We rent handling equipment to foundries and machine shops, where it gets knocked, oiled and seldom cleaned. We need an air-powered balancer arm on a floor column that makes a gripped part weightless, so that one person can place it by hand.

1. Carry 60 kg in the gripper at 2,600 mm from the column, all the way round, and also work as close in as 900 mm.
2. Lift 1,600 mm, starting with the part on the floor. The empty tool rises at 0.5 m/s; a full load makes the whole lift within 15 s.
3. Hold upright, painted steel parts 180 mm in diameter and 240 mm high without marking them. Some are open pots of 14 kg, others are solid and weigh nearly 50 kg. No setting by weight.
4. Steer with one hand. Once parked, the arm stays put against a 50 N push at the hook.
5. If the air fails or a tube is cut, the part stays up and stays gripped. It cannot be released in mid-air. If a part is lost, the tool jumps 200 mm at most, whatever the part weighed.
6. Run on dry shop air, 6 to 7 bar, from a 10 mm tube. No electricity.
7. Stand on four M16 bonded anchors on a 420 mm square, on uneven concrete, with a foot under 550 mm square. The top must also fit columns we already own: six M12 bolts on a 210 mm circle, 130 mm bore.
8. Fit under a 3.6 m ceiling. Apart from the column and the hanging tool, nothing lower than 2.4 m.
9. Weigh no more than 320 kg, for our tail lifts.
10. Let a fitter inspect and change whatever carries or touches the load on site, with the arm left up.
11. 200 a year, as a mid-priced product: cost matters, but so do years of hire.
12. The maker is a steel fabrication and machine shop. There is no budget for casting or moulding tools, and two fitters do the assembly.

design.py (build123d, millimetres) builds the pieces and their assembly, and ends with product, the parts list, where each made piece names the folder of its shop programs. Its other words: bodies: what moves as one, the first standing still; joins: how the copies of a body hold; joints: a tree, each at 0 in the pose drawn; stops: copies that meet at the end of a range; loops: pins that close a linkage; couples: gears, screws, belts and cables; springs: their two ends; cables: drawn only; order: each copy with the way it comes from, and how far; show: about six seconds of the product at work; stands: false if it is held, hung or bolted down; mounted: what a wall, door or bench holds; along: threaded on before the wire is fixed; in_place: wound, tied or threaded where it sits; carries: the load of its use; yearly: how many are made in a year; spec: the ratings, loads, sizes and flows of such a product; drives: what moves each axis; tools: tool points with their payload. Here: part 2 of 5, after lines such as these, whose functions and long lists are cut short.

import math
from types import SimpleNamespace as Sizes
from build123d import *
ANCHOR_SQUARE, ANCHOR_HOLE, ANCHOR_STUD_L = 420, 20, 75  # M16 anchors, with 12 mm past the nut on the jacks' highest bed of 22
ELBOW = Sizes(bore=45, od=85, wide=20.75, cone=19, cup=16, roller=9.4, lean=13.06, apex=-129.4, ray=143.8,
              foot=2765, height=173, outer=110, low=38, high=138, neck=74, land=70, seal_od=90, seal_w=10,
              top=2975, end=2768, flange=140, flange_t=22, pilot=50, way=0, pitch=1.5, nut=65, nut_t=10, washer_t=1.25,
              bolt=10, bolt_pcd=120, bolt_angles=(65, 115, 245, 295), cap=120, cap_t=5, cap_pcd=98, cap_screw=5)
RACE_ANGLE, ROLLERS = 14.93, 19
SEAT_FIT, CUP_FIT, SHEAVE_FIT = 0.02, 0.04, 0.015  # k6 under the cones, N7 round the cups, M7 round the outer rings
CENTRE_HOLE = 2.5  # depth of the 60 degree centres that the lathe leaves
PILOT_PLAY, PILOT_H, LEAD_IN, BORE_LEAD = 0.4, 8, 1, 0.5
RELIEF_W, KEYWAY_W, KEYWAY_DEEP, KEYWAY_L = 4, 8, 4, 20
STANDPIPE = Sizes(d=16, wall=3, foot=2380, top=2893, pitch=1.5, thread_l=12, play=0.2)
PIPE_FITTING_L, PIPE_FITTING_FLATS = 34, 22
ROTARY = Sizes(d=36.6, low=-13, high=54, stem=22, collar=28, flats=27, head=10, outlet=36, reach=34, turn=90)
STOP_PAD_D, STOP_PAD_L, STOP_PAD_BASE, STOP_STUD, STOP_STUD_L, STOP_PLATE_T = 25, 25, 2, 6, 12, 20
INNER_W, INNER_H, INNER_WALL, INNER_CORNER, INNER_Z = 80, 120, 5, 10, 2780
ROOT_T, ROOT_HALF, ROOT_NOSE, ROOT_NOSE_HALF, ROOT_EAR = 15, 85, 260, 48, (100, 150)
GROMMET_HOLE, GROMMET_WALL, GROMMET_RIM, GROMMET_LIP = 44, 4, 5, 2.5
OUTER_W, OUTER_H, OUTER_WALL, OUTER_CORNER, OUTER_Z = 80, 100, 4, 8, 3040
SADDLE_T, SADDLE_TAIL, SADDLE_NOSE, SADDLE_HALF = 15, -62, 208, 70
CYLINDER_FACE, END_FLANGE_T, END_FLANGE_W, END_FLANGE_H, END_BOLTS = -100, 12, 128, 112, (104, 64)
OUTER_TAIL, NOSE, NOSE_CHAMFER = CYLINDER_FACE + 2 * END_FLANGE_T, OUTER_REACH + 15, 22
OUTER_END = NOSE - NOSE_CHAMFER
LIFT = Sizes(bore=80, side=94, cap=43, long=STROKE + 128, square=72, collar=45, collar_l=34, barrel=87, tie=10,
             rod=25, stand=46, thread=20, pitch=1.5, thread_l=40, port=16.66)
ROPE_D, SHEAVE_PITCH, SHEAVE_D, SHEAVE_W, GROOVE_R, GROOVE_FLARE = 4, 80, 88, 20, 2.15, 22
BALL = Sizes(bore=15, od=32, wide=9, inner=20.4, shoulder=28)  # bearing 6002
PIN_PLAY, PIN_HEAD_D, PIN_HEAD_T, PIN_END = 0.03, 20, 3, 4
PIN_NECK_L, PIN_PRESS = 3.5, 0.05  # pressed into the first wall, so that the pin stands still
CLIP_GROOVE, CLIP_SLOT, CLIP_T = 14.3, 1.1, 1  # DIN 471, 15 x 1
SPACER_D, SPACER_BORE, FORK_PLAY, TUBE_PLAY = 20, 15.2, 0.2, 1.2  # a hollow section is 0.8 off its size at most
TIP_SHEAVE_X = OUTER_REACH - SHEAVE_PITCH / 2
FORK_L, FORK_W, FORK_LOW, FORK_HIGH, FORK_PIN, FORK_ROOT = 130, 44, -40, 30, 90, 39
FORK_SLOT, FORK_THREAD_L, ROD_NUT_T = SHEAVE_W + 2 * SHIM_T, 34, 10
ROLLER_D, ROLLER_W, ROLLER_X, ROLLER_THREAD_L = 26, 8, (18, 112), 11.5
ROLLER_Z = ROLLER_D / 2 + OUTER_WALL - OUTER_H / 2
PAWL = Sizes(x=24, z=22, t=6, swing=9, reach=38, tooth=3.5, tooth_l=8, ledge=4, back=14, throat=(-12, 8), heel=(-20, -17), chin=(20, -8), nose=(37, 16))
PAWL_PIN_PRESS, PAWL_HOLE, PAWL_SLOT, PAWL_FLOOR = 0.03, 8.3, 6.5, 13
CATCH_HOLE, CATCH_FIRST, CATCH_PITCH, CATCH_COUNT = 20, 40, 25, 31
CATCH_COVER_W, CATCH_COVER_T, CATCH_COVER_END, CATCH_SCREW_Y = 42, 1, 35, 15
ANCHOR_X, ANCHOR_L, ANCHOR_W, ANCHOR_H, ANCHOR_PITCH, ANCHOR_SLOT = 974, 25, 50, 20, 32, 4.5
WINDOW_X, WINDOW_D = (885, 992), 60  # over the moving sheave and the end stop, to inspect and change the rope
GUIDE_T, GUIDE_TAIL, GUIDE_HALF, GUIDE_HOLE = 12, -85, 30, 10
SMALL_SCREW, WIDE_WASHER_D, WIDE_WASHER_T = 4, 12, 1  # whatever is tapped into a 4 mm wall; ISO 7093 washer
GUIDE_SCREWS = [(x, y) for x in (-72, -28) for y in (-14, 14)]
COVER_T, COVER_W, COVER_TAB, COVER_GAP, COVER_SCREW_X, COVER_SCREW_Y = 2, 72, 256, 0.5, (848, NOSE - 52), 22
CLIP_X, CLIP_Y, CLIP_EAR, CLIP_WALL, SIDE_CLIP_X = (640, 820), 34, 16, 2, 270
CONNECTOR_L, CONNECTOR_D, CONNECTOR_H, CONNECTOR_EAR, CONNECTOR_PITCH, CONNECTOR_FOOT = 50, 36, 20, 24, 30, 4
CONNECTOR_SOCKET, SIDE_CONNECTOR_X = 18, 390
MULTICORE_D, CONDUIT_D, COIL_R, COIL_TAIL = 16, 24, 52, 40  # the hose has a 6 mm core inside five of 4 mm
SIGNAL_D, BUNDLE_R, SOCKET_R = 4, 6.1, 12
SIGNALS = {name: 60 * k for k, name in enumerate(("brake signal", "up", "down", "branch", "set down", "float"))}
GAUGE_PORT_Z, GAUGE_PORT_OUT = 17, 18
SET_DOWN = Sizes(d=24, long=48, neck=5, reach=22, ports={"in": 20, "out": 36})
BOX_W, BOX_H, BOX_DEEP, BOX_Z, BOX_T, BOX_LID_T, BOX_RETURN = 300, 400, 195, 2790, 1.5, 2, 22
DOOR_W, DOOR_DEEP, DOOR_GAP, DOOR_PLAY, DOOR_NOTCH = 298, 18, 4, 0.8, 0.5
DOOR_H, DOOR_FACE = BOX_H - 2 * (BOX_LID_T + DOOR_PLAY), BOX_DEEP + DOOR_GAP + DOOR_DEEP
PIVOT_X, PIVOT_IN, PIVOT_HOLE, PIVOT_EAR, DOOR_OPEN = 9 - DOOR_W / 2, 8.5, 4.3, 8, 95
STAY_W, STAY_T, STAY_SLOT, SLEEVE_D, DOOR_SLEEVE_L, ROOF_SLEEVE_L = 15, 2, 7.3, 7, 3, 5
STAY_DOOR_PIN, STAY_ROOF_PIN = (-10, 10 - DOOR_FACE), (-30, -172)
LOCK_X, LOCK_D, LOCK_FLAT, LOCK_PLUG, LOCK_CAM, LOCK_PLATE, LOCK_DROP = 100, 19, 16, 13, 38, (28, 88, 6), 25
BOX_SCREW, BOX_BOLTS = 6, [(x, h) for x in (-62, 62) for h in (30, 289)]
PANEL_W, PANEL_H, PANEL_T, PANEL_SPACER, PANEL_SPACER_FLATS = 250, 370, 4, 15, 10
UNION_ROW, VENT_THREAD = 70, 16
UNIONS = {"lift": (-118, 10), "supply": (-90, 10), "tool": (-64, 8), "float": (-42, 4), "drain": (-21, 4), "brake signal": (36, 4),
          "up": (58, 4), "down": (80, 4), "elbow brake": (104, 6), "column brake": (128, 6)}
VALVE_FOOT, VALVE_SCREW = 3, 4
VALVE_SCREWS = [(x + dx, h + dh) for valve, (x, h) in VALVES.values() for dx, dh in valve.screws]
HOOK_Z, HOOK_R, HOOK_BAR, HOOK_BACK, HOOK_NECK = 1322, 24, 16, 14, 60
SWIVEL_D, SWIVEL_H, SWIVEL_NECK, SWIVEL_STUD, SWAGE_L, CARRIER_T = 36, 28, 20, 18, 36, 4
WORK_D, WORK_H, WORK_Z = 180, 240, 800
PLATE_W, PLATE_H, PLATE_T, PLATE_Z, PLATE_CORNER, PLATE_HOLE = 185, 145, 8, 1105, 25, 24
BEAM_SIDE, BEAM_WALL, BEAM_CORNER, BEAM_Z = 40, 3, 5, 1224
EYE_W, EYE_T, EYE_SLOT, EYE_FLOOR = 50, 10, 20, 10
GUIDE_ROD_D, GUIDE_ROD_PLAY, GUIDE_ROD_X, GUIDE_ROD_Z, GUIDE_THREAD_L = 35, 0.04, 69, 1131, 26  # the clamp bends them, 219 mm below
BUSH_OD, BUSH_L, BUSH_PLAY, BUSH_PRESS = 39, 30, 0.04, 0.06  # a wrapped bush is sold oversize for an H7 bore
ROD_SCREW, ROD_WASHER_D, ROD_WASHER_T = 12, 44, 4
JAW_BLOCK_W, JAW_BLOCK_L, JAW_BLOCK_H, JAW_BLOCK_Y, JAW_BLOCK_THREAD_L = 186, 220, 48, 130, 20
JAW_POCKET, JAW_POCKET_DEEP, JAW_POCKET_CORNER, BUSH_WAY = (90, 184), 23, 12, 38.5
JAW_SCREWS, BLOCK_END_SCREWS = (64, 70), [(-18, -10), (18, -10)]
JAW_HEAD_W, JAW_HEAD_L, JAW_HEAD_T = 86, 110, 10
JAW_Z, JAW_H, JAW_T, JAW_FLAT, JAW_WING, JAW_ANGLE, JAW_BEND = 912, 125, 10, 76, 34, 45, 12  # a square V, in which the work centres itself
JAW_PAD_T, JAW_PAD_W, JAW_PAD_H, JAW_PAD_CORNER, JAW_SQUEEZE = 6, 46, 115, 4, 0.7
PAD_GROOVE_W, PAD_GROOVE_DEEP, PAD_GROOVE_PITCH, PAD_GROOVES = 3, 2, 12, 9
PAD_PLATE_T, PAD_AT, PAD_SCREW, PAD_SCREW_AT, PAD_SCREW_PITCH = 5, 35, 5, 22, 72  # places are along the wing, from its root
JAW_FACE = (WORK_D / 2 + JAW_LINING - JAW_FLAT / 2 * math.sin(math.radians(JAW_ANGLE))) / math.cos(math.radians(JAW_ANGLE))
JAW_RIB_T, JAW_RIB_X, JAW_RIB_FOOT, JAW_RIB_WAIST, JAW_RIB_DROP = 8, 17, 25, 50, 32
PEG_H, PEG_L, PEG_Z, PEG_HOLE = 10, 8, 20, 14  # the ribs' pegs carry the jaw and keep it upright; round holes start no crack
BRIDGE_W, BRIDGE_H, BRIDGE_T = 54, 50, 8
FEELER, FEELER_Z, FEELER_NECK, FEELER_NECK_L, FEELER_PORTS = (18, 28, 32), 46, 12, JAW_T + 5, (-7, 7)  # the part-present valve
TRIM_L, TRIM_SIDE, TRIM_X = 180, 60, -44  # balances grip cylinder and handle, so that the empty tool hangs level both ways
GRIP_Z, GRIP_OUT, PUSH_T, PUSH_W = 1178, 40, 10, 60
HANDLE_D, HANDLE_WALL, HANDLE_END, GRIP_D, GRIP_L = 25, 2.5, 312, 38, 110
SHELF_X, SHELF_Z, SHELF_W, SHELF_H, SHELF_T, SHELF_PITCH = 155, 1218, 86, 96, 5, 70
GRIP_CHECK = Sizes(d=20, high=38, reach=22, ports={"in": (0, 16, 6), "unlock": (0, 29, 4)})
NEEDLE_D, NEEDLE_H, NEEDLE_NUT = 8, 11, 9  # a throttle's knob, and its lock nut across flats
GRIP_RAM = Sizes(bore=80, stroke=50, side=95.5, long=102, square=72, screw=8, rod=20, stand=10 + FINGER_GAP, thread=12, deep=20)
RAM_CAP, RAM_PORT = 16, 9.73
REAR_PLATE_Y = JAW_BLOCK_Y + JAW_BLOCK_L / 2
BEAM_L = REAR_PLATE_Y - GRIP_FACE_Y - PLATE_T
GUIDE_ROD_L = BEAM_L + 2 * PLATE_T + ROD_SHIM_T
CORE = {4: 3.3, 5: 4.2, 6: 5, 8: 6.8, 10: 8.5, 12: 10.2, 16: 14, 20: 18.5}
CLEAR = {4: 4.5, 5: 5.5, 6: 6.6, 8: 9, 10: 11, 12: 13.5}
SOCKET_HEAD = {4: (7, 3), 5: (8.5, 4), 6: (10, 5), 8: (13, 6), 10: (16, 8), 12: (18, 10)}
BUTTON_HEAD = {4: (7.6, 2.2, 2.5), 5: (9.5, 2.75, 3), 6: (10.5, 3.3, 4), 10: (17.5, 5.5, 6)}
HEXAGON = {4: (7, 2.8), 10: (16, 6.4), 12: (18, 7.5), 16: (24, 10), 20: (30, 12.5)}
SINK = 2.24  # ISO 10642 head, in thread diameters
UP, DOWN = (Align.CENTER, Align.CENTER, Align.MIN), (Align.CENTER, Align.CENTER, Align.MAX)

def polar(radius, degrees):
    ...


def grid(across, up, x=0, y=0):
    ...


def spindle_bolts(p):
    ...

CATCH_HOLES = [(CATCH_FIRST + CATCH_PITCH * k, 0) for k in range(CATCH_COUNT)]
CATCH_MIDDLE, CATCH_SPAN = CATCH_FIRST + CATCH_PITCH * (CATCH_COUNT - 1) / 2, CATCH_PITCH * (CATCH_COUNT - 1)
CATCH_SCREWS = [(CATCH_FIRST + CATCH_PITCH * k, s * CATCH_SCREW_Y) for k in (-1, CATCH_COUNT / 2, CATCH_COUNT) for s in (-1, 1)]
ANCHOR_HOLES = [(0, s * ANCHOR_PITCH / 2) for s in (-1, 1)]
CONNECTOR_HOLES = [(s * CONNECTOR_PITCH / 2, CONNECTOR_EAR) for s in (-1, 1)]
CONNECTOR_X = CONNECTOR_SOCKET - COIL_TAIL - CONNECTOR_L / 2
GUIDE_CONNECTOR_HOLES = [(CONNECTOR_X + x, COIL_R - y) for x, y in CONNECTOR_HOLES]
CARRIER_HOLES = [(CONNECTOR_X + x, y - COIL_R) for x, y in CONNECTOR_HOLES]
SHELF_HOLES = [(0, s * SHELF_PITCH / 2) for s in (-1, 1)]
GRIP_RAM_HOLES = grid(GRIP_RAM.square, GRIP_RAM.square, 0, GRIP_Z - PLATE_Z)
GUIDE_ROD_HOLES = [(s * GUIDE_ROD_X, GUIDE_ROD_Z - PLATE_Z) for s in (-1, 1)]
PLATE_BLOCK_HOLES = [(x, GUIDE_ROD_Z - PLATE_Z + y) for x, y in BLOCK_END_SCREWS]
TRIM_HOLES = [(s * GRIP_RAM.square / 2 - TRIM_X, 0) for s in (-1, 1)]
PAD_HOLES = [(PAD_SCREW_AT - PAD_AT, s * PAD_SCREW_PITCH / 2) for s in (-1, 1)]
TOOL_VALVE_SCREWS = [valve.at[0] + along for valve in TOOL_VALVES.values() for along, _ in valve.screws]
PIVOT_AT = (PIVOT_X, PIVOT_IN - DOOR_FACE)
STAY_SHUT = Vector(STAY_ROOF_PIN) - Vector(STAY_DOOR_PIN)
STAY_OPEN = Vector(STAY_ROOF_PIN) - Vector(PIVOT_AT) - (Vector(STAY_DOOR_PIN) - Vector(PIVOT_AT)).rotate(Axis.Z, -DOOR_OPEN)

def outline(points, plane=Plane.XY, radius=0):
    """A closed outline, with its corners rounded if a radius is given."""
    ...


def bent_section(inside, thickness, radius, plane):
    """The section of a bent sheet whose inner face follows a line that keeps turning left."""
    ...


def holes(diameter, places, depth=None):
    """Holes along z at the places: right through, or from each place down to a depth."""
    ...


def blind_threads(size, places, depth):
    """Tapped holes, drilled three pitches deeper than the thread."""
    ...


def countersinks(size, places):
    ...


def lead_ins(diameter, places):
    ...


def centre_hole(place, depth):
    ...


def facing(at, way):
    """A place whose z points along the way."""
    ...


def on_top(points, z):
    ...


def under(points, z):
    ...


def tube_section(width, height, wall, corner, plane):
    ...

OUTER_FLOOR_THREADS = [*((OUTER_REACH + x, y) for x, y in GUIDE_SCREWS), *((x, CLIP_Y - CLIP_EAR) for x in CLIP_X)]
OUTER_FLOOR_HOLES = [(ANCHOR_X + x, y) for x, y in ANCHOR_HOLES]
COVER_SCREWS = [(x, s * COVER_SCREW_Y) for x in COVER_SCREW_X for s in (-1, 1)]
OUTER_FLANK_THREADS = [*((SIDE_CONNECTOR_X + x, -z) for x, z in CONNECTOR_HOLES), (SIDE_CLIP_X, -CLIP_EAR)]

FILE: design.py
def make_outer_arm():
    with BuildPart() as arm:
        extrude(tube_section(OUTER_W, OUTER_H, OUTER_WALL, OUTER_CORNER, Plane.YZ.offset(OUTER_TAIL)), amount=OUTER_END - OUTER_TAIL)
        holes(BALL.bore, [facing((TIP_SHEAVE_X, 0, 0), (0, 1, 0))])
        lead_ins(BALL.bore, [facing((TIP_SHEAVE_X, -OUTER_W / 2, 0), (0, -1, 0))])
        holes(SMALL_SCREW, under(OUTER_FLOOR_THREADS, -OUTER_H / 2), OUTER_WALL)
        holes(CLEAR[8], under(OUTER_FLOOR_HOLES, -OUTER_H / 2), OUTER_WALL)
        holes(SMALL_SCREW, on_top([*COVER_SCREWS, *CATCH_SCREWS], OUTER_H / 2), OUTER_WALL)
        holes(CATCH_HOLE, on_top(CATCH_HOLES, OUTER_H / 2), OUTER_WALL)
        holes(SMALL_SCREW, [facing((x, OUTER_W / 2, z), (0, 1, 0)) for x, z in OUTER_FLANK_THREADS], OUTER_WALL)
        holes(WINDOW_D, [(x, 0, OUTER_H / 2) for x in WINDOW_X], OUTER_WALL)
    return arm.part


def make_catch_cover():
    """Keeps dirt out of the catch's holes"""
    with BuildPart() as strip:
        with BuildSketch():
            with Locations((CATCH_MIDDLE, 0)):
                RectangleRounded(CATCH_SPAN + 2 * CATCH_COVER_END, CATCH_COVER_W, 5)
        extrude(amount=CATCH_COVER_T)
        holes(CLEAR[SMALL_SCREW], CATCH_SCREWS)
    return strip.part


def make_saddle():
    with BuildPart() as plate:
        extrude(outline([(SADDLE_TAIL, -SADDLE_HALF), (-SADDLE_TAIL, -SADDLE_HALF), (SADDLE_NOSE, -ROOT_NOSE_HALF), (SADDLE_NOSE, ROOT_NOSE_HALF),
                         (-SADDLE_TAIL, SADDLE_HALF), (SADDLE_TAIL, SADDLE_HALF)], radius=12), amount=SADDLE_T)
        holes(ELBOW.pilot, [(0, 0)])
        holes(CLEAR[ELBOW.bolt], spindle_bolts(ELBOW))
    return plate.part


def make_arm_flange():
    with BuildPart() as plate:
        with BuildSketch():
            RectangleRounded(END_FLANGE_W, END_FLANGE_H, 10)
            RectangleRounded(OUTER_W - 2 * OUTER_WALL, OUTER_H - 2 * OUTER_WALL + 1, OUTER_CORNER - OUTER_WALL, mode=Mode.SUBTRACT)
        extrude(amount=END_FLANGE_T)
        holes(CLEAR[8], grid(*END_BOLTS))
    return plate.part


def make_cylinder_plate():  # ISO 15552 face of an 80 mm cylinder
    with BuildPart() as plate:
        with BuildSketch():
            RectangleRounded(END_FLANGE_W, END_FLANGE_H, 10)
        extrude(amount=END_FLANGE_T)
        holes(LIFT.collar + PILOT_PLAY, [(0, 0)])
        countersinks(10, on_top(grid(LIFT.square, LIFT.square), END_FLANGE_T))
        holes(8, grid(*END_BOLTS))
    return plate.part


def make_carriage():
    """The fork on the rod's end, with the rod's axis along x"""
    with BuildPart() as fork:
        with Locations((0, 0, FORK_LOW)):
            Box(FORK_L, FORK_W, FORK_HIGH - FORK_LOW, align=(Align.MIN, Align.CENTER, Align.MIN))
        with BuildSketch(Plane.XY.offset(FORK_LOW)):
            SlotCenterPoint((FORK_L, 0), (FORK_ROOT + FORK_SLOT / 2, 0), FORK_SLOT)
        extrude(amount=FORK_HIGH - FORK_LOW, mode=Mode.SUBTRACT)
        holes(LIFT.thread, [facing((0, 0, 0), (-1, 0, 0))], FORK_THREAD_L)
        holes(CORE[LIFT.thread], [facing((0, 0, 0), (-1, 0, 0))], FORK_PIN)
        holes(BALL.bore, [facing((FORK_PIN, 0, 0), (0, 1, 0))])
        lead_ins(BALL.bore, [facing((FORK_PIN, -FORK_W / 2, 0), (0, -1, 0))])
        holes(6, [facing((ROLLER_X[1], 0, ROLLER_Z), (0, 1, 0))])
        blind_threads(6, [facing((ROLLER_X[0], s * FORK_W / 2, ROLLER_Z), (0, s, 0)) for s in (-1, 1)], ROLLER_THREAD_L)
        with Locations((0, 0, PAWL_FLOOR)):
            Box(FORK_PIN, PAWL_SLOT, FORK_HIGH - PAWL_FLOOR, align=(Align.MIN, Align.CENTER, Align.MIN), mode=Mode.SUBTRACT)
        holes(DOWEL_D - PAWL_PIN_PRESS, [facing((PAWL.x, 0, PAWL.z), (0, 1, 0))])
        lead_ins(DOWEL_D, [facing((PAWL.x, -FORK_W / 2, PAWL.z), (0, -1, 0))])
    return fork.part


def make_pawl():
    """About its pin, as it stands when caught: its back on the arm's ceiling and its tooth in a hole. At rest its heel lies on the slot's floor"""
    p, roof, floor = PAWL, OUTER_H / 2 - OUTER_WALL - PAWL.z, PAWL_FLOOR - PAWL.z
    tooth = [(p.tooth_l - p.reach, roof), (2 - p.reach, roof + p.tooth), (-p.reach, roof + p.tooth), (-p.reach, roof)]
    tail = [(-p.reach - p.ledge, roof), (-p.reach - p.ledge, roof - 5), p.throat]
    heel = [tuple(Vector(x, floor).rotate(Axis.Z, -p.swing))[:2] for x in p.heel]
    with BuildPart() as pawl:
        extrude(outline([(-p.back, roof), *tooth, *tail, *heel, (0, floor + 0.5), p.chin, p.nose]), amount=p.t)
        holes(PAWL_HOLE, [(0, 0)])
    return pawl.part


def sheave_section():
    rim, seat, shoulder = SHEAVE_D / 2, (BALL.od - SHEAVE_FIT) / 2, BALL.shoulder / 2
    return [(seat + 0.5, 0), (rim - LEAD_IN, 0), (rim, LEAD_IN), (rim, SHEAVE_W - LEAD_IN), (rim - LEAD_IN, SHEAVE_W), (seat + 0.5, SHEAVE_W),
            (seat, SHEAVE_W - 0.5), (seat, SHEAVE_W - BALL.wide), (shoulder, SHEAVE_W - BALL.wide), (shoulder, BALL.wide), (seat, BALL.wide), (seat, 0.5)]


GROOVE_CENTRE = (SHEAVE_PITCH - ROPE_D) / 2 + GROOVE_R


def make_sheave():
    flank = Vector(polar(GROOVE_R, 90 + GROOVE_FLARE))
    mouth = flank + Vector(polar(2 * ROPE_D, GROOVE_FLARE))
    with BuildPart() as sheave:
        revolve(outline(sheave_section(), Plane.XZ), Axis.Z)
        with BuildSketch(Plane.XZ):
            with Locations((GROOVE_CENTRE, SHEAVE_W / 2)):
                Circle(GROOVE_R)
                Polygon((flank.X, -flank.Y), (mouth.X, -mouth.Y), (mouth.X, mouth.Y), (flank.X, flank.Y), align=None)
        revolve(axis=Axis.Z, mode=Mode.SUBTRACT)
    return sheave.part


def pin_section(grip):
    r, head, groove, end = (BALL.bore - PIN_PLAY) / 2, PIN_HEAD_D / 2, CLIP_GROOVE / 2, grip + PIN_END
    neck = (BALL.bore + PIN_PRESS) / 2
    return [(0, -PIN_HEAD_T), (head - 0.5, -PIN_HEAD_T), (head, 0.5 - PIN_HEAD_T), (head, 0), (neck, 0), (neck, PIN_NECK_L), (r, PIN_NECK_L + 0.5),
            (r, grip), (groove, grip), (groove, grip + CLIP_SLOT), (r, grip + CLIP_SLOT), (r, end - LEAD_IN), (r - LEAD_IN, end), (0, end)]


def sheave_pin(grip):
    with BuildPart() as pin:
        revolve(outline(pin_section(grip), Plane.XZ), Axis.Z)
        centre_hole(Pos(0, 0, grip + PIN_END), CENTRE_HOLE)
    return pin.part


def make_tip_pin():
    return sheave_pin(OUTER_W + TUBE_PLAY)


def make_carriage_pin():
    return sheave_pin(FORK_W + FORK_PLAY)


SPACER_L = (OUTER_W - 2 * OUTER_WALL - SHEAVE_W - TUBE_PLAY) / 2


def make_tip_spacer():
    with BuildPart() as spacer:
        Cylinder(SPACER_D / 2, SPACER_L, align=UP)
        holes(SPACER_BORE, [(0, 0)])
    return spacer.part


ANCHOR_ROPE_Z = (OUTER_H - SHEAVE_PITCH) / 2 - OUTER_WALL
ANCHOR_SLOT_H = ANCHOR_ROPE_Z + ANCHOR_SLOT / 2


def make_rope_anchor():
    """Straddles the rope in front of its end stop; the arm's floor shuts the slot"""
    with BuildPart() as block:
        Box(ANCHOR_L, ANCHOR_W, ANCHOR_H, align=UP)
        holes(8, ANCHOR_HOLES)
        Box(ANCHOR_L, ANCHOR_SLOT, ANCHOR_SLOT_H, align=UP, mode=Mode.SUBTRACT)
    return block.part


def make_rope_guide():
    """Under the nose, with the rope at its origin; it also carries the coil's upper connector."""
    wing = COIL_R + CONNECTOR_D / 2
    with BuildPart() as guide:
        extrude(outline([(GUIDE_TAIL, -GUIDE_HALF), (-15, -GUIDE_HALF), (18, -12), (18, 12), (-15, wing), (GUIDE_TAIL, wing)], radius=8), amount=GUIDE_T)
        for place in (Pos(0, 0, GUIDE_T), Rot(180, 0, 0)):
            with Locations(place):
                CounterSinkHole(GUIDE_HOLE / 2, GUIDE_HOLE / 2 + 3, counter_sink_angle=90)
        holes(CLEAR[SMALL_SCREW], GUIDE_SCREWS)
        holes(SMALL_SCREW, GUIDE_CONNECTOR_HOLES)
    return guide.part


def cover_line():
    """Side view of the nose's inner face, from the lower edge of the front to the end of the tab, which covers the rope's windows."""
    front, back, shoulder = COVER_GAP, COVER_GAP - NOSE_CHAMFER, OUTER_H / 2 - NOSE_CHAMFER
    return [(front, -shoulder), (front, shoulder), (back, OUTER_H / 2), (back - COVER_TAB, OUTER_H / 2)]


def cheek_line():
    """The nose's inner face, seen from above."""
    front, back, y = COVER_GAP, COVER_GAP - NOSE_CHAMFER, OUTER_W / 2 - COVER_T
    return [(back, -y), (front, -y), (front, y), (back, y)]


def cheek_edge():
    """A cheek's upper edge: at the tube, and where its bend begins."""
    back, root, short = COVER_GAP - NOSE_CHAMFER, COVER_GAP - COVER_T, OUTER_H / 2 - NOSE_CHAMFER - COVER_T
    return (back, short + root - back), (root, short)


def make_tip_cover():
    (back, tall), (root, short) = cheek_edge()
    with BuildPart() as cover:
        extrude(bent_section(cheek_line(), COVER_T, COVER_T, Plane.XY), amount=tall, both=True)
        extrude(outline([(back, -tall), (root, -short), (NOSE_CHAMFER, -short), (NOSE_CHAMFER, short), (root, short), (back, tall)], Plane.XZ),
                amount=OUTER_W, both=True, mode=Mode.INTERSECT)
        extrude(bent_section(cover_line(), COVER_T, COVER_T, Plane.XZ), amount=COVER_W / 2, both=True)
        holes(CLEAR[SMALL_SCREW], [(x - NOSE, y) for x, y in COVER_SCREWS])
    return cover.part


# ================================================================ control box
def shell_line():
    x, lip, back, front = BOX_W / 2 - BOX_T, BOX_W / 2 - BOX_RETURN, -BOX_T, BOX_T - BOX_DEEP
    return [(lip, front), (x, front), (x, back), (-x, back), (-x, front), (-lip, front)]


def make_box_shell():
    """Back, sides and front returns in one sheet; the origin is the middle of the back's lower edge."""
    with BuildPart() as shell:
        extrude(bent_section(shell_line(), BOX_T, BOX_T, Plane.XY.offset(BOX_LID_T)), amount=BOX_H - 2 * BOX_LID_T, dir=(0, 0, 1))
        holes(CLEAR[BOX_SCREW], [facing((x, 0, h), (0, 1, 0)) for x, h in BOX_BOLTS], BOX_T)
    return shell.part


def box_lid():
    x, y = PIVOT_AT
    with BuildPart() as lid:
        extrude(outline([(BOX_W / 2, 0), (-BOX_W / 2, 0), (-BOX_W / 2, y - PIVOT_EAR), (x + PIVOT_EAR, y - PIVOT_EAR), (x + 3 * PIVOT_EAR, -BOX_DEEP),
                         (BOX_W / 2, -BOX_DEEP)], radius=2 * BOX_T), amount=BOX_LID_T)
        holes(PIVOT_HOLE, [PIVOT_AT])
    return lid.part


def make_box_roof():
    with BuildPart() as roof:
        add(box_lid())
        holes(PIVOT_HOLE, [STAY_ROOF_PIN])
    return roof.part


def make_box_floor():
    with BuildPart() as floor:
        add(box_lid())
        for x, tube in UNIONS.values():
            holes(tube + 8.5, [(x, -UNION_ROW)])
        holes(VENT_THREAD + 0.5, [(0, -UNION_ROW)])
    return floor.part


def lock_hole():
    with BuildSketch() as hole:
        Circle(LOCK_D / 2 + 0.15)
        Rectangle(2 * LOCK_D, LOCK_FLAT + 0.3, mode=Mode.INTERSECT)
    return hole.sketch


DOOR_STAY_HOLE = (STAY_DOOR_PIN[0], DOOR_H / 2, -DOOR_FACE - STAY_DOOR_PIN[1])


def make_door():
    """A pan whose outer face lies on z = 0, with its rim toward -z."""
    x, y, margin = DOOR_W / 2 - BOX_T, DOOR_H / 2 - BOX_T, 2 * BOX_T + DOOR_NOTCH
    with BuildPart() as door:
        Box(DOOR_W - 4 * BOX_T, DOOR_H - 4 * BOX_T, BOX_T, align=DOWN)
        for half, length, plane in ((x, DOOR_H, Plane.XZ), (y, DOOR_W, Plane.YZ)):
            rim = [(half, -DOOR_DEEP), (half, -BOX_T), (-half, -BOX_T), (-half, -DOOR_DEEP)]
            extrude(bent_section(rim, BOX_T, BOX_T, plane), amount=length / 2 - margin, both=True)
        holes(PIVOT_HOLE, [facing((PIVOT_X, 0, -PIVOT_IN), (0, 1, 0))])
        holes(PIVOT_HOLE, [facing(DOOR_STAY_HOLE, (0, 1, 0))], BOX_T)
        with BuildSketch():
            with Locations((LOCK_X, -LOCK_DROP)):
                add(lock_hole())
        extrude(amount=-BOX_T, mode=Mode.SUBTRACT)
    return door.part


def make_door_stay():
    """Turns on the door at its origin; the far end of its slot stops the door"""
    start, end = STAY_SHUT.length - 3, STAY_OPEN.length - (STAY_SLOT - SLEEVE_D) / 2
    with BuildPart() as stay:
        with BuildSketch():
            SlotCenterPoint((end / 2, 0), (0, 0), STAY_W)
            SlotCenterPoint(((start + end) / 2, 0), (start, 0), STAY_SLOT, mode=Mode.SUBTRACT)
        extrude(amount=STAY_T)
        holes(STAY_SLOT, [(0, 0)])
    return stay.part


def make_valve_plate():
    with BuildPart() as plate:
        with BuildSketch():
            with Locations((0, BOX_H / 2)):
                RectangleRounded(PANEL_W, PANEL_H, 6)
        extrude(amount=PANEL_T)
        holes(CLEAR[BOX_SCREW], BOX_BOLTS)
        holes(VALVE_SCREW, VALVE_SCREWS)
    return plate.part


# ================================================================ gripper
def make_coil_carrier():
    left = CONNECTOR_X - CONNECTOR_L / 2
    with BuildPart() as plate:
        extrude(outline([(18, -12), (18, 18), (-18, 18), (left, -20), (left, -COIL_R - CONNECTOR_D / 2), (left + CONNECTOR_L, -COIL_R - CONNECTOR_D / 2)], radius=8),
                amount=CARRIER_T)
        holes(SWIVEL_NECK + 1, [(0, 0)])
        holes(SMALL_SCREW, CARRIER_HOLES)
    return plate.part


def make_end_plate():
    """Front and rear alike: the middle hole passes the cylinder's rod, or the key for its screw."""
    with BuildPart() as plate:
        with BuildSketch():
            RectangleRounded(PLATE_W, PLATE_H, PLATE_CORNER, align=(Align.CENTER, Align.MIN))
        extrude(amount=PLATE_T)
        holes(PLATE_HOLE, [(0, GRIP_Z - PLATE_Z)])
        holes(GRIP_RAM.screw, GRIP_RAM_HOLES)
        holes(GUIDE_ROD_D, GUIDE_ROD_HOLES)
        lead_ins(GUIDE_ROD_D, on_top(GUIDE_ROD_HOLES, PLATE_T))
        holes(CLEAR[8], PLATE_BLOCK_HOLES)
    return plate.part


def make_trim_weight():
    with BuildPart() as block:
        Box(TRIM_L, TRIM_SIDE, TRIM_SIDE, align=UP)
        holes(CLEAR[GRIP_RAM.screw], TRIM_HOLES)
    return block.part


def make_beam():
    with BuildPart() as beam:
        extrude(tube_section(BEAM_SIDE, BEAM_SIDE, BEAM_WALL, BEAM_CORNER, Plane.XY), amount=BEAM_L)
        holes(5, [facing((BEAM_SIDE / 2, 0, REAR_PLATE_Y), (1, 0, 0))], BEAM_WALL)  # vents the beam through the handle
        holes(VALVE_SCREW, [facing((-BEAM_SIDE / 2, 0, REAR_PLATE_Y - y), (-1, 0, 0)) for y in TOOL_VALVE_SCREWS], BEAM_WALL)
    return beam.part


EYE_H = HOOK_Z - BEAM_Z - BEAM_SIDE / 2
EYE_SEAT = EYE_H - math.sqrt((HOOK_R - HOOK_BAR / 2) ** 2 - (EYE_T / 2) ** 2)


def make_lifting_eye():
    with BuildPart() as eye:
        with BuildSketch() as flat:
            Rectangle(EYE_W, EYE_H, align=(Align.CENTER, Align.MIN))
            fillet(flat.vertices().group_by(Axis.Y)[-1], EYE_W / 2 - 3)
            with Locations((0, (EYE_SEAT + EYE_FLOOR) / 2)):
                SlotOverall(EYE_SEAT - EYE_FLOOR, EYE_SLOT, rotation=90, mode=Mode.SUBTRACT)
        extrude(amount=EYE_T)
    return eye.part


HANDLE_L = HANDLE_END - BEAM_SIDE / 2


def make_handle_tube():
    with BuildPart() as tube:
        Cylinder(HANDLE_D / 2, HANDLE_L, align=UP)
        holes(HANDLE_D - 2 * HANDLE_WALL, [(0, 0)])
    return tube.part


def make_valve_shelf():
    with BuildPart() as plate:
        with BuildSketch():
            RectangleRounded(SHELF_W, SHELF_H, 8)
        extrude(amount=SHELF_T)
        holes(CLEAR[5], SHELF_HOLES)
    return plate.part


def guide_rod_section():
    r = (GUIDE_ROD_D - GUIDE_ROD_PLAY) / 2
    return [(0, 0), (r - LEAD_IN, 0), (r, LEAD_IN), (r, GUIDE_ROD_L - LEAD_IN), (r - LEAD_IN, GUIDE_ROD_L), (0, GUIDE_ROD_L)]


def make_guide_rod():
    with BuildPart() as rod:
        revolve(outline(guide_rod_section(), Plane.XZ), Axis.Z)
        blind_threads(ROD_SCREW, [Pos(0, 0, GUIDE_ROD_L), Rot(180, 0, 0)], GUIDE_THREAD_L)
    return rod.part


def make_jaw_block():
    """The bushes' bores run along y; the outer end, at -y, takes the push plate or the rear plate"""
    with BuildPart() as block:
        Box(JAW_BLOCK_W, JAW_BLOCK_L, JAW_BLOCK_H)
        with BuildSketch(Plane.XY.offset(JAW_BLOCK_H / 2)):
            RectangleRounded(*JAW_POCKET, JAW_POCKET_CORNER)
        extrude(amount=-JAW_POCKET_DEEP, mode=Mode.SUBTRACT)
        seats = [facing((s * GUIDE_ROD_X, end * JAW_BLOCK_L / 2, 0), (0, end, 0)) for end in (-1, 1) for s in (-1, 1)]
        holes(BUSH_WAY, seats[:2])
        holes(BUSH_OD, seats, BUSH_L + 1)
        lead_ins(BUSH_OD, seats)
        holes(8, grid(*JAW_SCREWS))
        blind_threads(8, [facing((x, -JAW_BLOCK_L / 2, z), (0, -1, 0)) for x, z in BLOCK_END_SCREWS], JAW_BLOCK_THREAD_L)
    return block.part


PUSH_RISE = GRIP_Z - GUIDE_ROD_Z


def make_push_plate():
    with BuildPart() as plate:
        extrude(outline([(-PUSH_W / 2, -JAW_BLOCK_H / 2), (PUSH_W / 2, -JAW_BLOCK_H / 2), (PUSH_W / 2, JAW_BLOCK_H / 2), (15, PUSH_RISE + 16),
                         (-15, PUSH_RISE + 16), (-PUSH_W / 2, JAW_BLOCK_H / 2)], radius=5), amount=PUSH_T)
        holes(CLEAR[GRIP_RAM.thread], [(0, PUSH_RISE)])
        countersinks(8, on_top(BLOCK_END_SCREWS, PUSH_T))
    return plate.part


def make_jaw_head():
    with BuildPart() as plate:
        with BuildSketch():
            RectangleRounded(JAW_HEAD_W, JAW_HEAD_L, 6)
        extrude(amount=JAW_HEAD_T)
        holes(CLEAR[8], grid(*JAW_SCREWS))
    return plate.part


JAW_HEAD_Z = GUIDE_ROD_Z - JAW_BLOCK_H / 2 - JAW_HEAD_T


def make_jaw_rib():
    """Seen from the side: x runs outward from the jaw's back, y up from the jaw's middle."""
    top, over, head = JAW_HEAD_Z - JAW_Z, WORK_Z + WORK_H + 15 - JAW_Z, JAW_BLOCK_Y - JAW_FACE - JAW_T
    with BuildPart() as rib_plate:
        extrude(outline([(0, -JAW_RIB_DROP), (JAW_RIB_FOOT, -JAW_RIB_DROP), (JAW_RIB_FOOT, JAW_RIB_DROP), (head + JAW_RIB_WAIST, over),
                         (head + JAW_RIB_WAIST, top), (head - JAW_RIB_WAIST, top), (head - JAW_RIB_WAIST, top - 10), (0, over)]), amount=JAW_RIB_T)
        with Locations((0, PEG_Z)):
            Box(PEG_L, PEG_H, JAW_RIB_T, align=(Align.MAX, Align.CENTER, Align.MIN))
    return rib_plate.part


def make_jaw_bridge():
    with BuildPart() as plate:
        with BuildSketch():
            RectangleRounded(BRIDGE_W, BRIDGE_H, 8)
        extrude(amount=BRIDGE_T)
        holes(CLEAR[10], [(0, 0)])
    return plate.part


def jaw_line():
    x, y = polar(JAW_WING, JAW_ANGLE)
    return [(-JAW_FLAT / 2 - x, y), (-JAW_FLAT / 2, 0), (JAW_FLAT / 2, 0), (JAW_FLAT / 2 + x, y)]


def pad_places(jaw=Location()):
    """On the inner face of each wing, with x toward its edge."""
    return [jaw * Rot(0, turn, 0) * Pos(JAW_FLAT / 2, 0, 0) * Rot(0, 0, JAW_ANGLE) * Pos(PAD_AT, 0, 0) * Rot(-90, 0, 0) for turn in (180, 0)]


PEG_HOLES = [(s * JAW_RIB_X, 0, PEG_Z) for s in (-1, 1)]


def make_jaw():
    """A trough that opens toward +y; front and rear alike."""
    with BuildPart() as jaw:
        extrude(bent_section(jaw_line(), JAW_T, JAW_BEND, Plane.XY), amount=JAW_H / 2, both=True)
        holes(PEG_HOLE, [facing(at, (0, 1, 0)) for at in PEG_HOLES])
        holes(CLEAR[10], [facing((0, 0, 0), (0, 1, 0))])
        holes(CLEAR[PAD_SCREW], [pad * Pos(*hole) for pad in pad_places() for hole in PAD_HOLES], JAW_T)
        holes(FEELER_NECK + 0.5, [facing((0, 0, FEELER_Z), (0, 1, 0))])
    return jaw.part


def pad_blank(thickness):
    with BuildPart() as pad:
        with BuildSketch():
            RectangleRounded(JAW_PAD_W, JAW_PAD_H, JAW_PAD_CORNER)
        extrude(amount=thickness)
    return pad.part


def make_pad_plate():  # the rubber is bonded to it, and both are changed as one
    with BuildPart() as plate:
        add(pad_blank(PAD_PLATE_T))
        holes(PAD_SCREW, PAD_HOLES)
    return plate.part


def make_jaw_pad():
    """Grooved across, so that oil gets out sideways from under the work"""
    with BuildPart() as pad:
        add(pad_blank(JAW_PAD_T))
        with Locations(*[(0, PAD_GROOVE_PITCH * (k - (PAD_GROOVES - 1) / 2), JAW_PAD_T) for k in range(PAD_GROOVES)]):
            Box(2 * JAW_PAD_W, PAD_GROOVE_W, 2 * PAD_GROOVE_DEEP, mode=Mode.SUBTRACT)
    return pad.part


# ================================================================ standard parts
def shank(size, length):
    Cylinder(size / 2, length - 0.5, align=DOWN)
    with Locations((0, 0, -length)):
        Cone(size / 2 - 0.5, size / 2, 0.5, align=UP)


def hexagon(flats, z=0):
    with BuildSketch(Plane.XY.offset(z)) as sketch:
        RegularPolygon(flats / 2, 6, major_radius=False)
    return sketch.sketch


def make_socket_screw(size, length):  # ISO 4762
    head, key = SOCKET_HEAD[size]
    with BuildPart() as screw:
        Cylinder(head / 2, size, align=UP)
        chamfer(screw.edges().group_by(Axis.Z)[-1], size / 10)
        shank(size, length)
        extrude(hexagon(key, size), amount=-0.55 * size, mode=Mode.SUBTRACT)
    return screw.part


def make_button_screw(size, length):  # ISO 7380
    head, high, key = BUTTON_HEAD[size]
    with BuildPart() as screw:
        revolve(outline([(0, 0), (head / 2, 0), (head / 2, 0.15 * high), (0.45 * head, 0.4 * high), (0.22 * head, high), (0, high)], Plane.XZ), Axis.Z)
        shank(size, length)
        extrude(hexagon(key, high), amount=-0.6 * high, mode=Mode.SUBTRACT)
    return screw.part


def make_countersunk_screw(size, length):  # ISO 10642
    with BuildPart() as screw:
        Cone(size / 2, SINK * size / 2, (SINK - 1) * size / 2, align=DOWN)
        shank(size, length)
        extrude(hexagon(BUTTON_HEAD.get(size, (0, 0, 5))[2]), amount=-0.44 * size, mode=Mode.SUBTRACT)
    return screw.part


def hex_head(flats, height):
    extrude(hexagon(flats), amount=height)
    corner, edge = 0.58 * flats, 0.06 * flats
    revolve(outline([(0, 0), (flats / 2, 0), (corner, edge), (corner, height - edge), (flats / 2, height), (0, height)], Plane.XZ), Axis.Z, mode=Mode.INTERSECT)


def make_hex_bolt(size, length):  # ISO 4017
    with BuildPart() as bolt:
        hex_head(*HEXAGON[size])
        shank(size, length)
    return bolt.part


def make_nut(size, height, collar=0):  # ISO 4032, 4035, and 10511 with its collar
    with BuildPart() as nut:
        hex_head(HEXAGON[size][0], height)
        if collar:
            with Locations((0, 0, height)):
                Cone(0.47 * HEXAGON[size][0], 0.4 * HEXAGON[size][0], collar, align=UP)
        holes(size, [(0, 0)])
    return nut.part

def make_anchor_stud():
    """What stands above the floor of a stud that is bonded into it."""
    with BuildPart() as rod:
        Cylinder(8, ANCHOR_STUD_L, align=UP)
        chamfer(rod.edges().group_by(Axis.Z)[-1], 1.5)
    return rod.part


DOWEL_D = 8  # diameter, m6
DOWEL_L = 40  # length over all
DOWEL_C = 1.6  # length of the lead chamfer, 15 degrees


def make_dowel_pin():
    with BuildPart() as pin:
        with Locations((0, 0, DOWEL_C)):
            Cylinder(DOWEL_D / 2, DOWEL_L - DOWEL_C, align=(Align.CENTER, Align.CENTER, Align.MIN))
        fillet(pin.edges().sort_by(Axis.Z)[-1], 0.08 * DOWEL_D)  # the end that is struck
        Cone(DOWEL_D / 2 - DOWEL_C * math.tan(math.radians(15)), DOWEL_D / 2, DOWEL_C, align=(Align.CENTER, Align.CENTER, Align.MIN))  # the lead
    return pin.part


def make_ring(bore, outside, height):  # washers, shims, spacers and bearing rings
    with BuildPart() as ring:
        Cylinder(outside / 2, height, align=UP)
        holes(bore, [(0, 0)])
    return ring.part


def make_standoff():
    with BuildPart() as standoff:
        Cylinder(0.59 * PANEL_SPACER_FLATS, PANEL_SPACER, align=UP)
        chamfer(standoff.edges().filter_by(GeomType.CIRCLE), 0.08 * PANEL_SPACER_FLATS)  # turned ends, which cut the hexagon's corners
        with BuildSketch():
            RegularPolygon(PANEL_SPACER_FLATS / 2, 6, major_radius=False, rotation=30)
        extrude(amount=PANEL_SPACER, mode=Mode.INTERSECT)
        holes(BOX_SCREW, [(0, 0)])
    return standoff.part


def make_stop_pad():
    """The buffer's body, bonded to its base."""
    with BuildPart() as pad:
        with Locations((0, 0, STOP_PAD_BASE)):
            Cylinder(STOP_PAD_D / 2, STOP_PAD_L - STOP_PAD_BASE, align=UP)
        fillet(pad.edges().group_by(Axis.Z)[-1], 3)
    return pad.part


def make_stop_pad_base():
    with BuildPart() as base:
        Cylinder(STOP_PAD_D / 2, STOP_PAD_BASE, align=UP)
        shank(STOP_STUD, STOP_STUD_L)
    return base.part


def make_ball_outer_ring():
    with BuildPart() as ring:
        add(make_ring(BALL.inner + 0.03, BALL.od, BALL.wide))
        chamfer([e for e in ring.edges().filter_by(GeomType.CIRCLE) if e.radius > BALL.shoulder / 2], 0.3)
        holes(BALL.shoulder - 1, [Pos(0, 0, BALL.wide), Rot(180, 0, 0)], 0.3)  # the shields lie below the faces
    return ring.part


def make_circlip():  # DIN 471
    r = CLIP_GROOVE / 2
    with BuildPart() as clip:
        with BuildSketch():
            with Locations((0, 0.4)):
                Circle(r + 1.8)
            with Locations((0, -r)):
                Rectangle(10, 6)
            Circle(r, mode=Mode.SUBTRACT)
            Rectangle(3.3, 2 * r, align=(Align.CENTER, Align.MAX), mode=Mode.SUBTRACT)
            with Locations((-3.3, -r - 1.2), (3.3, -r - 1.2)):
                Circle(0.85, mode=Mode.SUBTRACT)
        extrude(amount=CLIP_T)
    return clip.part


def make_cup(p):
    """Outer ring of a taper roller bearing, with its back on z = 0."""
    race = [0.015 + (z - p.apex) * math.tan(math.radians(RACE_ANGLE)) for z in (0, p.cup)]
    with BuildPart() as cup:
        revolve(outline([(race[0], 0), (p.od / 2 - 1.5, 0), (p.od / 2, 1.5), (p.od / 2, p.cup), (race[1], p.cup)], Plane.XZ), Axis.Z)
    return cup.part


def make_cone(p):
    """Inner ring with its rollers, in the cup's coordinates."""
    taper = math.radians(RACE_ANGLE - p.lean)
    long, low, high, front = 0.68 * p.cone, p.wide - 0.87 * p.cone, p.wide - 0.19 * p.cone, p.wide - p.cone
    r_low, r_high = ((z - p.apex) * math.tan(math.radians(p.lean) - taper) + 0.3 for z in (low, high))
    rib_low, rib_high = r_low + 0.12 * p.roller, r_high + 0.35 * p.roller
    with BuildPart() as cone:
        revolve(outline([(p.bore / 2, front), (rib_low, front), (rib_low, low), (r_low, low), (r_high, high), (rib_high, high), (rib_high, p.wide),
                         (p.bore / 2 + 1.5, p.wide), (p.bore / 2, p.wide - 1.5)], Plane.XZ), Axis.Z)
        with Locations(*[Rot(0, 0, 360 * (k + 0.5) / ROLLERS) * Pos(0, 0, p.apex) * Rot(0, p.lean, 0) * Pos(0, 0, p.ray) for k in range(ROLLERS)]):
            Cone((p.ray - long / 2) * math.tan(taper), (p.ray + long / 2) * math.tan(taper), long)
    return cone.part


def make_seal(p):
    """Lip seal with its air side on z = 0."""
    r, h, w = p.land / 2, (p.seal_od - p.land) / 2, p.seal_w
    case = [(0.93, 0), (1, 0.1), (1, 0.9), (0.93, 1), (0.76, 1), (0.72, 0.95), (0.72, 0.28)]
    lip = [(0.3, 0.28), (0.25, 0.42), (0.3, 0.56), (0.36, 0.8), (0.3, 0.95), (0.23, 0.95), (0, 0.72), (0.205, 0.28), (0.22, 0)]
    with BuildPart() as seal:
        revolve(outline([*((r + a * h, b * w) for a, b in case), *((r + a * w, b * w) for a, b in lip)], Plane.XZ), Axis.Z)
    return seal.part


def make_bearing_nut(p):  # KM
    with BuildPart() as nut:
        add(make_ring(p.bore, p.nut, p.nut_t))
        chamfer(nut.edges().group_by(Axis.Z)[-1].sort_by(SortBy.RADIUS)[-1], 2.5)
        with PolarLocations(p.nut / 2, 4):
            Box(6, 7, 2 * p.nut_t, mode=Mode.SUBTRACT)
    return nut.part


def make_tab_washer(p):  # MB
    with BuildPart() as washer:
        with BuildSketch():
            Circle(p.nut / 2 - 3.5)
            with PolarLocations(p.nut / 2 - 2, 13):
                Rectangle(8, 6)
            Circle(p.bore / 2 + 0.1, mode=Mode.SUBTRACT)
            with Locations((p.bore / 2, 0)):
                Rectangle(4.4, KEYWAY_W - 2)
        extrude(amount=p.washer_t)
    return washer.part


GREASE_NIPPLE_D = 6  # thread, major diameter
GREASE_NIPPLE_DEEP = 5.5  # length of the thread
GREASE_NIPPLE_AF = 7  # hexagon, across flats
GREASE_NIPPLE_BODY = 3  # height of the hexagon
GREASE_NIPPLE_ANGLE = 0  # the head's lean from the thread's axis
GREASE_NIPPLE_Z = 3  # height at which the head's axis leaves the thread's
GREASE_NIPPLE_OUT = 0  # along the head's axis to its foot
GREASE_NIPPLE_HEAD = 6.5  # diameter of the head's bead, which the coupler grips


def make_grease_nipple():  # DIN 71412 A
    lean = math.radians(GREASE_NIPPLE_ANGLE)
    along = (math.sin(lean), 0, math.cos(lean))
    with BuildPart() as nipple:
        Cylinder(GREASE_NIPPLE_D / 2, GREASE_NIPPLE_DEEP, align=(Align.CENTER, Align.CENTER, Align.MAX))
        chamfer(nipple.edges().group_by(Axis.Z)[0], 0.6)
        with BuildSketch():
            RegularPolygon(GREASE_NIPPLE_AF / 2, 6, major_radius=False, rotation=30)  # a flat faces +x
        extrude(amount=GREASE_NIPPLE_BODY)
        with BuildSketch(Plane(origin=(0, 0, GREASE_NIPPLE_Z), x_dir=(along[2], 0, -along[0]), z_dir=(0, -1, 0))):  # half the head
            f = GREASE_NIPPLE_OUT
            Polygon((0, 0), (3, 0), (3, f), (2.45, f + 1.4), (2.45, f + 2.8), (GREASE_NIPPLE_HEAD / 2, f + 3.8), (GREASE_NIPPLE_HEAD / 2, f + 4.9), (1.6, f + 7.5), (0, f + 7.5), align=None)
        revolve(axis=Axis((0, 0, GREASE_NIPPLE_Z), along))
        with Locations(Plane(origin=(0, 0, GREASE_NIPPLE_Z), x_dir=(along[2], 0, -along[0]), z_dir=along).offset(GREASE_NIPPLE_OUT + 7.5)):
            Cylinder(1, 1, mode=Mode.SUBTRACT)
            with Locations((0, 0, -0.9)):
                Sphere(0.9)  # the ball that closes it
        with Locations((0, 0, -GREASE_NIPPLE_DEEP)):
            Cylinder(1.25, GREASE_NIPPLE_DEEP + GREASE_NIPPLE_Z, align=(Align.CENTER, Align.CENTER, Align.MIN), mode=Mode.SUBTRACT)
    return nipple.part


def make_grommet(size, wall):
    """Its groove lies from z = 0 down through the wall."""
    bore, hole, rim, low = size / 2 - GROMMET_WALL, size / 2, size / 2 + GROMMET_RIM, -wall - GROMMET_LIP
    with BuildPart() as grommet:
        revolve(outline([(bore, low + 1), (bore + 1, low), (hole + 1, low), (hole + 2, -wall), (hole, -wall), (hole, 0), (rim, 0),
                         (rim - 2, GROMMET_LIP), (bore + 1, GROMMET_LIP), (bore, GROMMET_LIP - 1)], Plane.XZ), Axis.Z)
    return grommet.part


CABLE_TIE_BUNDLE = 28  # diameter of the bundle that it is drawn round
CABLE_TIE_W = 4.8  # strap width
CABLE_TIE_T = 1.3  # strap thickness
CABLE_TIE_HEAD_L = 8  # head length, along the strap
CABLE_TIE_HEAD_W = 7.9  # width across the head
CABLE_TIE_HEAD_H = 5.6  # head height, outward from the bundle


def make_cable_tie():
    r = CABLE_TIE_BUNDLE / 2
    with BuildPart() as tie:
        with Locations((-r - CABLE_TIE_T / 2, 0, -r - CABLE_TIE_HEAD_H / 2)):
            Box(CABLE_TIE_HEAD_L, CABLE_TIE_HEAD_W, CABLE_TIE_HEAD_H)
            fillet(tie.edges().filter_by(Axis.Z), CABLE_TIE_HEAD_L / 5)
            fillet(tie.faces().sort_by(Axis.Z)[0].edges(), CABLE_TIE_T / 3)
            Box(CABLE_TIE_T * 2, CABLE_TIE_W + 0.6, CABLE_TIE_HEAD_H, mode=Mode.SUBTRACT)  # the slot for the tail
            Box(CABLE_TIE_T, CABLE_TIE_W, CABLE_TIE_HEAD_H)  # the tail, cut flush
        with BuildSketch(Plane.XZ):  # the strap leaves the head sideways and comes back down into it
            Circle(r + CABLE_TIE_T)
            with Locations((-(r + CABLE_TIE_T) / 2, -(r + CABLE_TIE_T) / 2)):
                Rectangle(r + CABLE_TIE_T, r + CABLE_TIE_T)
            Circle(r, mode=Mode.SUBTRACT)
            with Locations((-r / 2, -r / 2)):
                Rectangle(r, r, mode=Mode.SUBTRACT)
        extrude(amount=CABLE_TIE_W / 2, both=True)
    return tie.part


def make_gland(thread, bore):
    with BuildPart() as gland:
        extrude(hexagon(thread + 5), amount=6)
        Cylinder(thread / 2, 10, align=DOWN)
        Cylinder(thread / 2 + 1.5, 26, align=UP)
        fillet(gland.edges().group_by(Axis.Z)[-1], 3)
        holes(bore, [(0, 0)])
    return gland.part


def make_hose_clip(d, ear, screw):
    """P-clip: the hose runs along x, and the ear lies toward +y."""
    r = d / 2 + CLIP_WALL
    with BuildPart() as clip:
        with BuildSketch(Plane.YZ):
            with Locations((0, r)):
                Circle(r)
            Rectangle(ear + 6, CLIP_WALL, align=(Align.MIN, Align.MIN))
            with Locations((0, r)):
                Circle(d / 2 + 0.1, mode=Mode.SUBTRACT)
        extrude(amount=6, both=True)
        holes(screw + 0.3, [(0, ear)])
    return clip.part


def core(line, radius=BUNDLE_R):
    """Where a line lies in the bundle, or at the sockets' radius in the connector."""
    return polar(radius, SIGNALS[line]) if line in SIGNALS else (0, 0)


def connector_mouth(side):
    return Pos(side * CONNECTOR_L / 2, 0, CONNECTOR_H) * Rot(0, 90 * side, 0)


def make_connector(single_tubes=False):
    """Multi-tube connector with an ear for two screws; each end takes a six-core hose, or the one at -x seven single tubes."""
    with BuildPart() as body:
        with Locations(facing((0, 0, CONNECTOR_H), (1, 0, 0))):
            Cylinder(CONNECTOR_D / 2, CONNECTOR_L)
        chamfer(body.edges().filter_by(GeomType.CIRCLE), 2)
        with Locations((0, -8, 0)):
            Box(CONNECTOR_L - 6, CONNECTOR_EAR + 14, CONNECTOR_FOOT, align=(Align.CENTER, Align.MIN, Align.MIN))
        holes(CLEAR[SMALL_SCREW], CONNECTOR_HOLES)
        holes(MULTICORE_D + 0.2, [connector_mouth(1)], CONNECTOR_SOCKET)
        if single_tubes:
            holes(UNIONS["tool"][1] + 0.2, [connector_mouth(-1)], CONNECTOR_SOCKET)
            holes(SIGNAL_D + 0.2, [connector_mouth(-1) * Pos(*core(line, SOCKET_R)) for line in SIGNALS], CONNECTOR_SOCKET)
        else:
            holes(MULTICORE_D + 0.2, [connector_mouth(-1)], CONNECTOR_SOCKET)
    return body.part


def make_elbow_fitting(thread, tube):
    """Push-in elbow: its thread points down, and the tube comes from +x."""
    axis, r = tube + 7, tube / 2 + 3.5
    with BuildPart() as fitting:
        extrude(hexagon(thread + 3), amount=5)
        Cylinder(thread / 2, 6.5, align=DOWN)
        Cylinder(r, axis + r, align=UP)
        fillet(fitting.edges().group_by(Axis.Z)[-1], r / 2)
        with Locations(facing((0, 0, axis), (1, 0, 0))):
            Cylinder(r - 0.5, 2 * tube + 7, align=UP)
        holes(tube + 0.2, [facing((2 * tube + 7, 0, axis), (1, 0, 0))], tube + 7)
        holes(tube - 2, [Pos(0, 0, -6.5) * Rot(180, 0, 0)], axis + 6.5)
    return fitting.part


def socket(mouth, tube, length):
    """A push-in socket that stands out of a body, up to its mouth."""
    with Locations(mouth):
        Cylinder(tube / 2 + 3, length, align=DOWN)
    holes(tube + 0.2, [mouth], 10)


def needles(places):
    """Setting knobs, each on its lock nut."""
    with BuildPart(mode=Mode.PRIVATE) as knob:
        extrude(hexagon(NEEDLE_NUT), amount=3)
        Cylinder(NEEDLE_D / 2, NEEDLE_H, align=UP)
    with Locations(*places):
        add(knob.part)


def make_speed_control():
    """An elbow with a needle on top, which throttles the air that leaves the cylinder."""
    with BuildPart() as valve:
        add(make_elbow_fitting(RAM_PORT, 6))
        needles([(0, 0, valve.part.bounding_box().max.Z - 1)])
    return valve.part


GAUGE_PORT = facing((-GAUGE_PORT_OUT, 0, GAUGE_PORT_Z), (-1, 0, 0))


def make_burst_valve():
    """An elbow with the valve in it."""
    with BuildPart() as valve:
        add(make_elbow_fitting(LIFT.port, 10))
        with Locations(GAUGE_PORT):
            Cylinder(7.5, GAUGE_PORT_OUT - 5, align=DOWN)
        holes(RAM_PORT, [GAUGE_PORT], 8)
    return valve.part


def set_down_port(name):
    return facing((SET_DOWN.reach, 0, SET_DOWN.ports[name]), (1, 0, 0))


def make_set_down_valve():
    """Its stud points down, into the gauge port; the knob sets its pressure."""
    with BuildPart() as valve:
        with Locations((0, 0, SET_DOWN.neck)):
            Cylinder(SET_DOWN.d / 2, SET_DOWN.long - SET_DOWN.neck, align=UP)
        chamfer(valve.edges().filter_by(GeomType.CIRCLE), 2)
        extrude(hexagon(14), amount=SET_DOWN.neck)
        Cylinder(RAM_PORT / 2, 6.5, align=DOWN)
        needles([(0, 0, SET_DOWN.long)])
        for name in SET_DOWN.ports:
            socket(set_down_port(name), SIGNAL_D, SET_DOWN.reach)
    return valve.part


def grip_check_port(name):
    bearing, height, _ = GRIP_CHECK.ports[name]
    return Rot(0, 0, bearing) * facing((GRIP_CHECK.reach, 0, height), (1, 0, 0))


def make_grip_check_valve():
    with BuildPart() as valve:
        Cylinder(GRIP_CHECK.d / 2, GRIP_CHECK.high, align=UP)
        chamfer(valve.edges().filter_by(GeomType.CIRCLE), 2)
        extrude(hexagon(17, GRIP_CHECK.high), amount=4)
        needles([(0, 0, GRIP_CHECK.high + 4)])
        Cylinder(RAM_PORT / 2, 6.5, align=DOWN)
        for name, (_, _, tube) in GRIP_CHECK.ports.items():
            socket(grip_check_port(name), tube, GRIP_CHECK.reach)
    return valve.part


ROTARY_SEAT = STANDPIPE.top - INNER_Z - INNER_H
ROTARY_OUTLET = facing((ROTARY.reach, 0, ROTARY.outlet), (1, 0, 0))


def make_rotary_rotor():
    """Screws down on the standpipe by the hexagon on top, and stands still while the body turns round it."""
    r, foot = ROTARY, ROTARY_SEAT - STANDPIPE.thread_l
    with BuildPart() as rotor:
        with Locations((0, 0, foot)):
            Cylinder(r.collar / 2, r.low - foot, align=UP)
            Cylinder(r.stem / 2, r.high - foot, align=UP)
        extrude(hexagon(r.flats, r.high), amount=r.head)
        holes(STANDPIPE.d, under([(0, 0)], foot), STANDPIPE.thread_l)
        holes(STANDPIPE.d - 2 * STANDPIPE.wall, under([(0, 0)], foot), r.outlet + 4 - foot)
        holes(8, [ROTARY_OUTLET])
    return rotor.part


def make_rotary_body():
    r = ROTARY
    with BuildPart() as body:
        with Locations((0, 0, r.low + 0.1)):
            Cylinder(r.d / 2, r.high - r.low - 0.2, align=UP)
        chamfer(body.edges().filter_by(GeomType.CIRCLE), 2)
        socket(ROTARY_OUTLET, 10, r.reach)
        holes(8, [ROTARY_OUTLET], r.reach)
        holes(r.stem + 0.05, [(0, 0)])
    return body.part


PIPE_FITTING_MOUTH = Pos(0, 0, STANDPIPE.thread_l - PIPE_FITTING_L) * Rot(180, 0, 0)


def make_pipe_fitting():
    """Straight push-in fitting with an inside thread, whose floor lies on z = 0; the tube comes from below."""
    with BuildPart() as fitting:
        extrude(hexagon(PIPE_FITTING_FLATS, STANDPIPE.thread_l), amount=-PIPE_FITTING_L / 2)
        socket(PIPE_FITTING_MOUTH, 10, PIPE_FITTING_L / 2)
        holes(STANDPIPE.d, [(0, 0, STANDPIPE.thread_l)], STANDPIPE.thread_l)
        holes(8, [(0, 0)])
    return fitting.part


def make_silencer(thread, height):
    with BuildPart() as silencer:
        extrude(hexagon(thread + 3), amount=4)
        Cylinder(thread / 2, 7, align=DOWN)
        Cone(thread / 2 + 1, thread / 2 - 1, height, align=UP)
    return silencer.part
